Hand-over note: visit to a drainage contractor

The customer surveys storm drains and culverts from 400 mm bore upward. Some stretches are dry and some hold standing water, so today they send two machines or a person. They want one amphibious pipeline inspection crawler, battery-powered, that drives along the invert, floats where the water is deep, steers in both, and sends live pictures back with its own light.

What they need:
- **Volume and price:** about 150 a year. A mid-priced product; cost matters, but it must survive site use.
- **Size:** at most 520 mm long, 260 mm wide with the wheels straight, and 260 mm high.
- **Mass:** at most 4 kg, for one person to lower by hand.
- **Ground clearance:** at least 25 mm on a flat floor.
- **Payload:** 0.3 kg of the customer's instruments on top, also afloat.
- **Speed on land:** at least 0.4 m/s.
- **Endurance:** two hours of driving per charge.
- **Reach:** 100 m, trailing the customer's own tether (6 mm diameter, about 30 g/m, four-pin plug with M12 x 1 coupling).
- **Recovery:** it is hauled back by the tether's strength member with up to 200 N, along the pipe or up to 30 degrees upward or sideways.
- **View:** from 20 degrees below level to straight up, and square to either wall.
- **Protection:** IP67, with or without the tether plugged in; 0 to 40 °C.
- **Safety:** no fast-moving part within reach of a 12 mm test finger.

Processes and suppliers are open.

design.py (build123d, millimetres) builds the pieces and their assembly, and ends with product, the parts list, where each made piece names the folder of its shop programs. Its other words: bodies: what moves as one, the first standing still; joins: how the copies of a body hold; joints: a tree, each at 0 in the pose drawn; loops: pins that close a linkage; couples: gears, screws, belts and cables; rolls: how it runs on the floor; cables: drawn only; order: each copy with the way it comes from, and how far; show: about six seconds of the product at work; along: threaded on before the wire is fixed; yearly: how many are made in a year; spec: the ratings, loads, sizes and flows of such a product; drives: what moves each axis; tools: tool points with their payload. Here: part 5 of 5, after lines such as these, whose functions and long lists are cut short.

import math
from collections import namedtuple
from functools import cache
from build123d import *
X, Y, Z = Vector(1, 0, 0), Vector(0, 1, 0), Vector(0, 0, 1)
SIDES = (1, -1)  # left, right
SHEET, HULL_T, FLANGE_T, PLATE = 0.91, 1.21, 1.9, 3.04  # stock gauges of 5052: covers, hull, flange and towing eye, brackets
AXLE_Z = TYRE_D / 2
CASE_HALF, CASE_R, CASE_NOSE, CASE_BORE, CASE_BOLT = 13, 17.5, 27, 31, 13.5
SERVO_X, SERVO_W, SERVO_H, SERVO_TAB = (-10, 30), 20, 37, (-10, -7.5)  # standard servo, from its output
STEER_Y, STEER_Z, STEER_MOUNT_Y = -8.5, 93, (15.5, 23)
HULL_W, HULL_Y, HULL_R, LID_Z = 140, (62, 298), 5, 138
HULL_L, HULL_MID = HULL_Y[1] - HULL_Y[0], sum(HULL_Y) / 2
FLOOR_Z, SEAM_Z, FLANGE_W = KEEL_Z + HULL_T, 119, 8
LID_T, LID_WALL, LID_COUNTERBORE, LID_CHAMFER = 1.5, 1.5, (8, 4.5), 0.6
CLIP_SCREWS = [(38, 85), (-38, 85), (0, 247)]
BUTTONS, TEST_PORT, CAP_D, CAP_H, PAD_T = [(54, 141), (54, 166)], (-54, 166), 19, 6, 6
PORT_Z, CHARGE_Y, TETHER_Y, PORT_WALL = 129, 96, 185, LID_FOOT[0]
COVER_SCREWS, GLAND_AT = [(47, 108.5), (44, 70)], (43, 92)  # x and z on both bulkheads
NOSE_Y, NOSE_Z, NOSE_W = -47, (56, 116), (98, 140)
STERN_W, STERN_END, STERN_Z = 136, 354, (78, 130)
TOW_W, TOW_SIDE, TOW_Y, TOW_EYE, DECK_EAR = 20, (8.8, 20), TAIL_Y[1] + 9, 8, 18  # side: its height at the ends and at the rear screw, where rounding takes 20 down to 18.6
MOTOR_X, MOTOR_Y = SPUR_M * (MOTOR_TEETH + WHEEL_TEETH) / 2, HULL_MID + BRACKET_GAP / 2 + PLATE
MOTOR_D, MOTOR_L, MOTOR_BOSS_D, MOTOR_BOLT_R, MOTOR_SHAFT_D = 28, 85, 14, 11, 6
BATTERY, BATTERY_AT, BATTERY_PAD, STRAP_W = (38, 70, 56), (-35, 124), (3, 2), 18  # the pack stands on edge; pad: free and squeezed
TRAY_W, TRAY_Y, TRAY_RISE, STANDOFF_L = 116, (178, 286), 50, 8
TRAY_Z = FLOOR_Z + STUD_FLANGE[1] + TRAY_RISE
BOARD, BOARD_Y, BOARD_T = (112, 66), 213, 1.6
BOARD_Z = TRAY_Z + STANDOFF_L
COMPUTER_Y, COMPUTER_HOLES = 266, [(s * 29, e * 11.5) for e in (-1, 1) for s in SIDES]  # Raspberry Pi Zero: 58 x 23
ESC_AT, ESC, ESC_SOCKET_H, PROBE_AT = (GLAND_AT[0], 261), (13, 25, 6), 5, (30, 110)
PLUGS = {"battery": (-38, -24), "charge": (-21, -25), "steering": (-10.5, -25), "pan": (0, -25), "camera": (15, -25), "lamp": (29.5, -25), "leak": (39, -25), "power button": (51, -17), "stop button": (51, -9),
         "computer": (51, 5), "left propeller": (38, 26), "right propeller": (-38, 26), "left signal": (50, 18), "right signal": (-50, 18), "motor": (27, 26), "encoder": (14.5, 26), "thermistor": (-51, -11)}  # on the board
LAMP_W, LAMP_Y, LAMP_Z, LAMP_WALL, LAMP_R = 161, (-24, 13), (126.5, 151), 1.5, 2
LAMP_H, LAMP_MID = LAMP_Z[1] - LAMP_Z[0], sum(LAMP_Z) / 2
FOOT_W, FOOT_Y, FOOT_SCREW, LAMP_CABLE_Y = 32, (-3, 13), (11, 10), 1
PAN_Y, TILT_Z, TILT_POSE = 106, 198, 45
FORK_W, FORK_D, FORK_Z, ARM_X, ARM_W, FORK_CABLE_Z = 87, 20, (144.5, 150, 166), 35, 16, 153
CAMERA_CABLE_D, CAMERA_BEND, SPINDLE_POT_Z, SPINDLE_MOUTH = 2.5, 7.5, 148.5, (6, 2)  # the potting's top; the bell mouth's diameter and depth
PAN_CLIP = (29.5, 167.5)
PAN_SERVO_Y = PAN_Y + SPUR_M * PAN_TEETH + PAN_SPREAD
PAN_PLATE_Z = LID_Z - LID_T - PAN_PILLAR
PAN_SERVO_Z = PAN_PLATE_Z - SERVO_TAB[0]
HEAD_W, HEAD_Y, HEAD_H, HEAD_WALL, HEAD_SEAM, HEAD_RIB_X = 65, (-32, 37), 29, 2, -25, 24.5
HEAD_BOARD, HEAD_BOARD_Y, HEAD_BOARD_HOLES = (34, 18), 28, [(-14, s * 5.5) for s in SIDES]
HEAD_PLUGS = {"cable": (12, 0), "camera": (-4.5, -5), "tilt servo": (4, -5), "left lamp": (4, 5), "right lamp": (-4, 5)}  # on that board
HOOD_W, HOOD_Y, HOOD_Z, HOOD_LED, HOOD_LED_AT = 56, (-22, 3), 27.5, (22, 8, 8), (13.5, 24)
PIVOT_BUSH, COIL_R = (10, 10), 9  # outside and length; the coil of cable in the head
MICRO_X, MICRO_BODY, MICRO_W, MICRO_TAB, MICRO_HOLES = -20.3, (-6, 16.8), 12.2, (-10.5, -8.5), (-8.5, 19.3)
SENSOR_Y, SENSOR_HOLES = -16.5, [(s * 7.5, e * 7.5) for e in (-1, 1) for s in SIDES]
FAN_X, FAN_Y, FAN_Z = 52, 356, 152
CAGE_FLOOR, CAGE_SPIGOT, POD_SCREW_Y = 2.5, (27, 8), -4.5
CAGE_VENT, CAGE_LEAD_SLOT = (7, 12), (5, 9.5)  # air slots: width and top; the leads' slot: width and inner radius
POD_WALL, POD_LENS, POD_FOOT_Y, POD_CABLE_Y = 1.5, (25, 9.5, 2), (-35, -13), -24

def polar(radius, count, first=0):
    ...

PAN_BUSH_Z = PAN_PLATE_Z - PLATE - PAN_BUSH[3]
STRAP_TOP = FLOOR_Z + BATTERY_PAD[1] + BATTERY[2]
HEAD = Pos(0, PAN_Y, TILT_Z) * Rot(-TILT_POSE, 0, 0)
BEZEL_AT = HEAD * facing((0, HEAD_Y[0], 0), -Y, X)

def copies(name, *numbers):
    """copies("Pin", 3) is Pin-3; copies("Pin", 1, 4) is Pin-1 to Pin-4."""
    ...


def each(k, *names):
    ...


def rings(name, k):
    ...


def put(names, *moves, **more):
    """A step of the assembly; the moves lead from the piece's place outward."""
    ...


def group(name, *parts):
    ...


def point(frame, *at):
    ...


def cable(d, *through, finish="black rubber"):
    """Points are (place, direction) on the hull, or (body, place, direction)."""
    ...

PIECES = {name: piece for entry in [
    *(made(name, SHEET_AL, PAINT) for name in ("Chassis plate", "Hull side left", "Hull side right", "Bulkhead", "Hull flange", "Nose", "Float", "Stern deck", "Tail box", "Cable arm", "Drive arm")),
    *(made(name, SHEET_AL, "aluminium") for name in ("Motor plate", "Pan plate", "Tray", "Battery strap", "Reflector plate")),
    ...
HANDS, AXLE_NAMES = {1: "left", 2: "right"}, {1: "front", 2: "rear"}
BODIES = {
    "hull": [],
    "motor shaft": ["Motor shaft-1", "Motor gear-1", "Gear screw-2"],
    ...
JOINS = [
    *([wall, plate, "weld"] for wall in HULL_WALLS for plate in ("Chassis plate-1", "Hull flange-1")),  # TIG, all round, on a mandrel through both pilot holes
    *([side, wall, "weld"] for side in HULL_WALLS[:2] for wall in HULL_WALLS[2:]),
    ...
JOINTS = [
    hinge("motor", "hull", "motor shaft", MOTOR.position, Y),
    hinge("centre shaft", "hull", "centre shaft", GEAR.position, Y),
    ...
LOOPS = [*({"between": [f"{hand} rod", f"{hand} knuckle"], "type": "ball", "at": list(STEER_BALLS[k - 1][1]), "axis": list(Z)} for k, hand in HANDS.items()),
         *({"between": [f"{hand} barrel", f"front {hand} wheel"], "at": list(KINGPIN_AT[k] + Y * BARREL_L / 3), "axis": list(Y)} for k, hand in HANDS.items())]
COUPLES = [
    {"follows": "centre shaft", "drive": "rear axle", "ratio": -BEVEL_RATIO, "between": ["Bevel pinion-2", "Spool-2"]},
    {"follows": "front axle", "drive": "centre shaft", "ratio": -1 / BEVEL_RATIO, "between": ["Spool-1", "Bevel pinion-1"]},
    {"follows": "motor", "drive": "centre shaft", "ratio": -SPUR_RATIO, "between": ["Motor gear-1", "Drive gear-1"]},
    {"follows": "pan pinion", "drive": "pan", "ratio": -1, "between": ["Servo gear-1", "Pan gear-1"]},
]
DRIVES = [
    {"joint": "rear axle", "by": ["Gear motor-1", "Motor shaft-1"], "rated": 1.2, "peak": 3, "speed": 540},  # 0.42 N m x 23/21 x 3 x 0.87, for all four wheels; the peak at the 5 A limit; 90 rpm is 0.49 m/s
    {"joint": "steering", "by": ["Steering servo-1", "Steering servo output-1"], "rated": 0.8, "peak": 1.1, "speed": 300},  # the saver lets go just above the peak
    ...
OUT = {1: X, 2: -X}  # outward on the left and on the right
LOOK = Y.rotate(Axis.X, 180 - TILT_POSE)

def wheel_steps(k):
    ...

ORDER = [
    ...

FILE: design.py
    group("camera", put("Camera case-1"), put(copies("Camera insert", 1, 2), LOOK * 10), *(put(f"Pivot bush-{k}", OUT[k] * 15) for k in HANDS), put(copies("Hood lamp", 1, 2), LOOK * 15),
          put("@camera front", LOOK * 62), put(copies("Brass screw", 1, 2), LOOK * 15)),
    group("cable side", put("Cable pivot-1"), put("Pivot sleeve-1", X * 20), put("Cable arm-1", -X * 20), put("Pivot O-ring-2", -X * 10)),
    group("drive side", put("Tilt shaft-1"), put("Drive arm-1", X * 25), put("Pivot O-ring-1", X * 15)),
    group("head", put("@camera"), put("@cable side", X * 20), put("@drive side", -X * 25), put("Tilt washer-1", -X * 10), put("Tilt screw-1", -X * 25)),
    group("spindle", put("Pan spindle-1"), put("Spindle sleeve-1", Z * 50), put("V-ring-1", -Z * 35)),
    # The spindle is pressed into the upper bearing while a tube, through the empty bore, backs the inner ring. The greased O-ring follows from below;
    # a flat sleeve then presses the lower bearing on by both rings, with lid and spindle on a stepped anvil.
    group("lid", put("Lid-1"), put(rings("Pan bearing", 1), Z * 10), put("@spindle", Z * 35), put("Pan O-ring-1", -Z * 30), put(rings("Pan bearing", 2), -Z * 25), put("Lid gasket-1", -Z * 10),
          put(copies("Cable clip", 1, 3) + copies("Pan pillar", 1, 4), -Z * 25), *(put(copies(name, 1, 7), Z * 12) for name in ("Deck washer", "Deck screw")),
          put("Pan gear-1", -Z * 30), put("Spindle screw-1", Y * 10, -Z * 20),
          put("Fork base-1", Z * 20), put("Fork sleeve-1", X * 10), put("Spindle screw-2", Y * 15), put("Spindle nut-1", Z * 25), put("@head", Z * 25), *(put(copies("Arm screw", 2 * k - 1, 2 * k), OUT[k] * 15) for k in HANDS),
          group("pan drive", put("Pan plate-1"), put("Pan bush-1", -Z * 10), put(each(1, "Servo", "Servo output"), X * 40), put(copies("Servo screw", 5, 8), Z * 20), *(put(f"Servo gear{part}-1", Z * 15) for part in ("", " washer", " screw")),
                put("Cable clip-4", Z * 10), put("Pan plate screw-5", -Z * 15)),
          put("@pan drive", -Z * 30), put(copies("Pan plate screw", 1, 4), -Z * 35),
          put([*copies("Button O-ring", 1, 2), "Plug O-ring-1"], Z * 10), put(each(1, "Power button", "Stop button"), Z * 25), group("plug", put("Test plug-1"), put("Vent insert-1", Z * 10)), put("@plug", Z * 15),
          *(put(each(1, f"Charge {part}", f"Tether {part}"), X * 20) for part in ("flange O-ring", "socket", "O-ring", "cap"))),
    put("@lid", Z * 4, -Y * 12, Z * 70), put(copies("Lid screw", 1, 4), Z * 25),
    *(step for k in range(1, 5) for step in wheel_steps(k)),
]

BOARD_TOP, COMPUTER_TOP, LOOM_Z, CLIP_Z = BOARD_Z + BOARD_T, BOARD_Z + 11.4, 114, LID_Z - LID_T - 2.2


def plug(name, rise=8, pin=(0, 0)):
    """The end of a cable that comes down onto the control board; pin is a single core's place on the plug."""
    x, y = PLUGS[name]
    return [((x + pin[0], BOARD_Y + y + pin[1], BOARD_TOP + z), -Z) for z in (rise, 0)]


def arch(name, start, rise=4, pin=(0, 0)):
    """A lead that rises from start and bows over to a plug."""
    start, (end, _) = Vector(start), plug(name, rise, pin)[0]
    span = Vector(end[0] - start.X, end[1] - start.Y, 0)
    return [(start, Z), ((*tuple(start + span / 2)[:2], max(start.Z, end[2]) + span.length / 2), span), *plug(name, rise, pin)]


def gland(x, y):
    return [((x, y + along, GLAND_AT[1]), Y) for along in ((-15, 9) if y < HULL_MID else (-8, 15))]


def cores(count, d, *through):
    """Single cores that lie side by side along X."""
    return [cable(d, *((*p[:-2], Vector(p[-2]) + X * d * (k - (count - 1) / 2), p[-1]) for p in through)) for k in range(count)]


def in_head(at, way):
    return "camera", point(HEAD, *at), point(HEAD, *Vector(way)) - HEAD.position


def head_plug(name):
    """The start of a cable on the head board."""
    x, z = HEAD_PLUGS[name]
    return [in_head((x, HEAD_BOARD_Y - ahead, z), -Y) for ahead in (0, 4)]


def motor_lead(name, d, x, **more):
    """From the motor's tail up behind the tray, and over the computer."""
    tail, over = MOTOR_Y + MOTOR_L, LOOM_Z - 1
    return cable(d, ((x, tail, AXLE_Z), Y), *(((x, tail + 10, z), Z) for z in (AXLE_Z + 11, over - 11)), *(((PLUGS[name][0], y, over), -Y) for y in (tail - 1, BOARD_Y + PLUGS[name][1] + 11)), *plug(name, 9), **more)


# The camera's cable winds loosely round the tilt axis, so that tilting bends it and doesn't twist it
TILT_COIL = [in_head((10 + 1.1 * k, COIL_R * c, COIL_R * s), (0.08, -s, c)) for k, (c, s) in enumerate(polar(1, 4, 90) + polar(1, 4, 90)[:2])]
CLIP_Y = [y + 6.5 for _, y in CLIP_SCREWS]
# It leaves the pivot, enters the fork's ear, lies along the fork's base and drops into the spindle; under the lid a free bow takes the pan's twist
FORK_RUN = [("fork", (x, PAN_Y, z), way) for x, z, way in (
    (ARM_X + PLATE + 3, TILT_Z, X), (FORK_W / 2 + CAMERA_BEND + 1, TILT_Z - 14, -Z), (FORK_W / 2 + CAMERA_BEND + 1, FORK_CABLE_Z + CAMERA_BEND + 1, -Z), (FORK_W / 2, FORK_CABLE_Z, -X), (ARM_X, FORK_CABLE_Z, -X),
    (CAMERA_BEND, SPINDLE_POT_Z + CAMERA_BEND, -X), (CAMERA_BEND * (1 - math.sqrt(0.5)), SPINDLE_POT_Z + CAMERA_BEND * math.sqrt(0.5), -X - Z), (0, SPINDLE_POT_Z, -Z), (0, PAN_BUSH_Z, -Z))]
# Behind the pan plate's clip its 120 mm of slack lie in a loop over the control board
SERVICE_LOOP = [*(((PAN_CLIP[0] + 6.5, PAN_CLIP[1] + y, PAN_PLATE_Z + 2.2), Y) for y in (-5, 4)), ((36, 184, 116), (0, 0.4, 1)), ((32, 200, 128), (-0.4, 1, 0)), ((24, 222, 128), (-0.2, 1, 0)), ((8, 238, 128), -X), ((-8, 222, 128), -Y),
                ((-4, 198, 126), (0.5, -1, -0.1)), ((12, 187, 115), (0.5, 0, -1))]
# Cables are potted in the lamp's bush and in the three sleeves. Their crimped contacts pass sleeve or gland and latch into the plug housings afterwards.
# Shaft guard and tray keep all slack off the drive line.
# The other leads from the lid also have 120 mm of slack, so that the lid can stand beside the hull, and the head's cable and lamp leads 70 mm, so that its front draws out; these are drawn short
CABLES = [
    *(cable(3.6, (start, Z), *arch("battery", (*start[:2], BOARD_TOP + 6), 12, (s * 3.6, 0)), finish=colour)  # 2.5 mm2 each
      for s, colour in zip(SIDES, ("red rubber", "black rubber")) for start in [(BATTERY_AT[0] - 12, BATTERY_AT[1] + 27 + s * 2.5, STRAP_TOP - 0.3)]),
    cable(1.5, ((BATTERY_AT[0] - 12, BATTERY_AT[1] + 18, STRAP_TOP - 0.3), Z), ((-54, 156, 104), Y), ((-54, 190, 110), Y), *plug("thermistor")),
    motor_lead("motor", 3.5, MOTOR_X + 5, finish="red rubber"),
    motor_lead("encoder", 2.5, MOTOR_X - 4),
    cable(3.5, ((SERVO_X[0], STEER_Y + SERVO_H - 4, STEER_Z), -X), ((-24, STEER_Y + SERVO_H - 4, STEER_Z), -X), *gland(-GLAND_AT[0], HULL_Y[0]),
          ((-40, 92, 99), (0.2, 1, 0.4)), ((-33, 125, 106), Y), ((-24, 177, LOOM_Z), (1, 1.2, 0)), *plug("steering")),
    cable(3, ((0, LAMP_CABLE_Y + 0.9, LAMP_MID), -Z), ((0, LAMP_CABLE_Y, LAMP_Z[0] + 3), -Z), ((0, LAMP_CABLE_Y, NOSE_Z[1] - 2.5), -Z), ((2, 14, 105.5), (1, 5, 0)), ((20, 32, 105), (1, 0.7, -0.3)), *gland(GLAND_AT[0], HULL_Y[0]),
          ((38, 125, 108), (-0.2, 1, 0.2)), ((PLUGS["lamp"][0], 172, LOOM_Z + 2), Y), *plug("lamp")),
    cable(2, ((0, PAN_SERVO_Y + SERVO_X[1], PAN_SERVO_Z - SERVO_H + 3), Y), ((0, TRAY_Y[0] - 2.5, TRAY_Z + 5), Z), *arch("pan", (0, TRAY_Y[0] - 2.5, PAN_PLATE_Z + 2), 10)),
    cable(CAMERA_CABLE_D, *head_plug("cable"), *TILT_COIL, in_head((18, -2, -4.5), (1, 1, 0.2)), in_head((HEAD_RIB_X, 0, 0), X), *FORK_RUN,
          ((11, PAN_Y, 86), X), ((32, PAN_Y + 20, 90), (0.2, 1, 0.3)), *SERVICE_LOOP, *plug("camera")),
    *cores(4, 1, *head_plug("camera"), *(in_head((HEAD_PLUGS["camera"][0], y, -9), -Y) for y in (MICRO_BODY[1], MICRO_BODY[0])), in_head((-3, SENSOR_Y + 1.2, -3), -Y)),
    *cores(3, 1, *head_plug("tilt servo"), in_head((HEAD_PLUGS["tilt servo"][0], MICRO_BODY[1], -2), -Y)),
    *(lead for hand, s in zip(HANDS.values(), SIDES) for lead in cores(2, 1, *head_plug(f"{hand} lamp"), *(in_head((s * 4, y, 9), -Y) for y in (MICRO_BODY[1], 3)), in_head((s * 7, -4, 16), (s * 0.6, 0, 1)),
                                                                       *(in_head((s * HOOD_LED_AT[0], HOOD_Y[0] + HOOD_LED[2] + behind, HOOD_LED_AT[1] - 1), -Y) for behind in (3, 0)))),
    cable(3, ((HULL_W / 2 - PORT_WALL - 4, CHARGE_Y, PORT_Z), -X), *(((x, CLIP_Y[0], CLIP_Z), -X) for x in (CLIP_SCREWS[0][0] + 3, CLIP_SCREWS[1][0] - 3)), ((-55, 108, 126), Y), ((-33, 170, LOOM_Z + 8), (1, 1.7, -0.6)), *plug("charge"),
          finish="red rubber"),
    cable(3.5, ((HULL_W / 2 - PORT_WALL - 4, TETHER_Y, PORT_Z), -X), ((34, 215, PORT_Z), Y), ((10, CLIP_Y[2], CLIP_Z), -X), ((-5, CLIP_Y[2], CLIP_Z), -X), ((-20, COMPUTER_Y - 8, 116), -Z), ((-20, COMPUTER_Y - 8, COMPUTER_TOP), -Z),
          finish="blue rubber"),
    *(cable(1.2, ((x + 2.5 * s, y, LID_Z - 20), -Z), *(((u + s, v, w), Y) for u, v, w in way), *plug(name, pin=(0, s))) for s in SIDES for name, (x, y), way in (
        ("power button", BUTTONS[0], [(59, 153, 106), (55, 185, 110)]), ("stop button", BUTTONS[1], [(49, 177, 109), (47, 194, LOOM_Z)]))),
    cable(2, ((*PROBE_AT, FLOOR_Z + 4), Z), ((45, 140, 80), (0, 1, 1)), ((44, 178, 109), Y), *plug("leak")),
    cable(3, ((20, COMPUTER_Y + 10, COMPUTER_TOP), Z), ((34, 250, LOOM_Z + 8), (1, -2, 0)), *plug("computer", 10)),
    *(lead for hand, s in zip(HANDS.values(), SIDES) for lead in (
        cable(3.5, *arch(f"{hand} propeller", (s * (ESC_AT[0] - 2), ESC_AT[1] + 2, TRAY_Z + SHEET + ESC[2]), 10), finish="red rubber"),
        cable(1.5, *arch(f"{hand} signal", (s * (ESC_AT[0] + 4), ESC_AT[1] - 9, TRAY_Z + SHEET + ESC[2]), 8)),
        cable(3.5, ((s * ESC_AT[0], ESC_AT[1] + ESC[1] / 2 - 3, TRAY_Z + SHEET + ESC[2] + ESC_SOCKET_H / 2), Y), *gland(s * GLAND_AT[0], HULL_Y[1]), *(((s * FAN_X, FAN_Y + POD_CABLE_Y, z), Z) for z in (STERN_Z[1] - 6, FAN_Z - 15)),
              ((s * FAN_X, FAN_Y - 15, FAN_Z - 6.5), Y), *(((s * FAN_X, FAN_Y + y, FAN_Z - CAGE_LEAD_SLOT[1] - 1.75), Y) for y in (-1, CAGE_FLOOR + 1))))),
]

product = {
    "name": "Amphibious pipe inspection crawler",
    "yearly": 150,
    "pieces": PIECES,
    "bodies": BODIES,
    "joins": JOINS,
    "joints": JOINTS,
    "loops": LOOPS,
    "couples": COUPLES,
    "drives": DRIVES,
    "rolls": {"along": list(-Y), "wheels": [[joint, f"Tyre-{k}"] for k, joint in enumerate(("front left wheel", "front right wheel", "rear axle", "rear axle"), 1)], "driven_by": "rear axle"},
    "tools": [{"on": "Camera cover-1", "at": list(BEZEL_AT.position), "payload_kg": 0}, {"on": "Lid-1", "at": [0, BOARD_Y, LID_Z], "payload_kg": 0.3}],
    # Battery rail: 3S2P pack, 11.1 V, 30 A -> two wires of 2.5 mm2 -> fuse F1 25 A -> main switch Q1 (power button).
    # Charging: 19 V adapter -> charge socket, "charge" cable -> blocking diode -> charger U5, 1.5 A to 12.55 V -> fuse F2 3 A -> pack; the pack's thermistor reaches U5 by the "thermistor" cable
    # Drive rail: 11.1 V, 19 A, behind Q2, which the stop button or 0.5 s of lost link opens; Q1 and Q2 have 1.4 mOhm each:
    #   wheel motor, 2.1 A, held to 5 A by the shunt R8: bridge Q11 to Q22, 10 A, "motor" cable; its lower switches short the motor as a brake whenever it isn't driven; its encoder goes to U1 by the "encoder" cable
    #   propeller motors, 6.5 A each: their 12 A controllers, "propeller" and "signal" cables, then through the rear glands
    # Servo rail: U4 from the drive rail, 5 V, 3 A: steering servo, 1.2 A when its saver lets go, and pan servo, 1.1 A, by their own cables; tilt servo, 0.7 A, by the "camera" cable. Each has its own potentiometer.
    # Logic rail: U3 from the main switch and fuse F3 3 A, 5 V, 3 A: controller U1, computer and tether modem, encoder, leak probe (input of U1), camera and hood lamps by the "camera" cable and the head board
    # Light bar: 11.1 V, held to 0.6 A by a regulator in each of its two strings, fuse F4 1.5 A, dimmer Q4, "lamp" cable through a front gland
    "cables": CABLES,
    "order": ORDER,
    "show": [{"light": True, "seconds": 0.4}, {"move": {"tilt": -45, "rear axle": 360}, "seconds": 1.4}, {"move": {"steering": 18, "pan": 60}, "seconds": 1}, {"move": {"steering": -18, "pan": -60, "tilt": 20}, "seconds": 1.4},
             {"move": {"steering": 0, "pan": 0, "tilt": -45}, "seconds": 0.8}, {"move": {"left propeller": 2160, "right propeller": -2160, "rear axle": 720}, "seconds": 1.6, "steady": True}],
    "spec": {"grams": 3000, "volts": 11.1, "watts": 28, "run_hours": 2, "ip": 67,
             "loads": [{"on": "Towing eye-1", "newtons": 200, "way": list(way), "at": [0, TOW_Y + TOW_EYE / 2, AXLE_Z + CASE_R + FLANGE_T / 2]}
                       for way in (Y, Y.rotate(Axis.X, 30), Y.rotate(Axis.Z, 30))]},  # along the pipe, up toward a manhole, round a bend
}
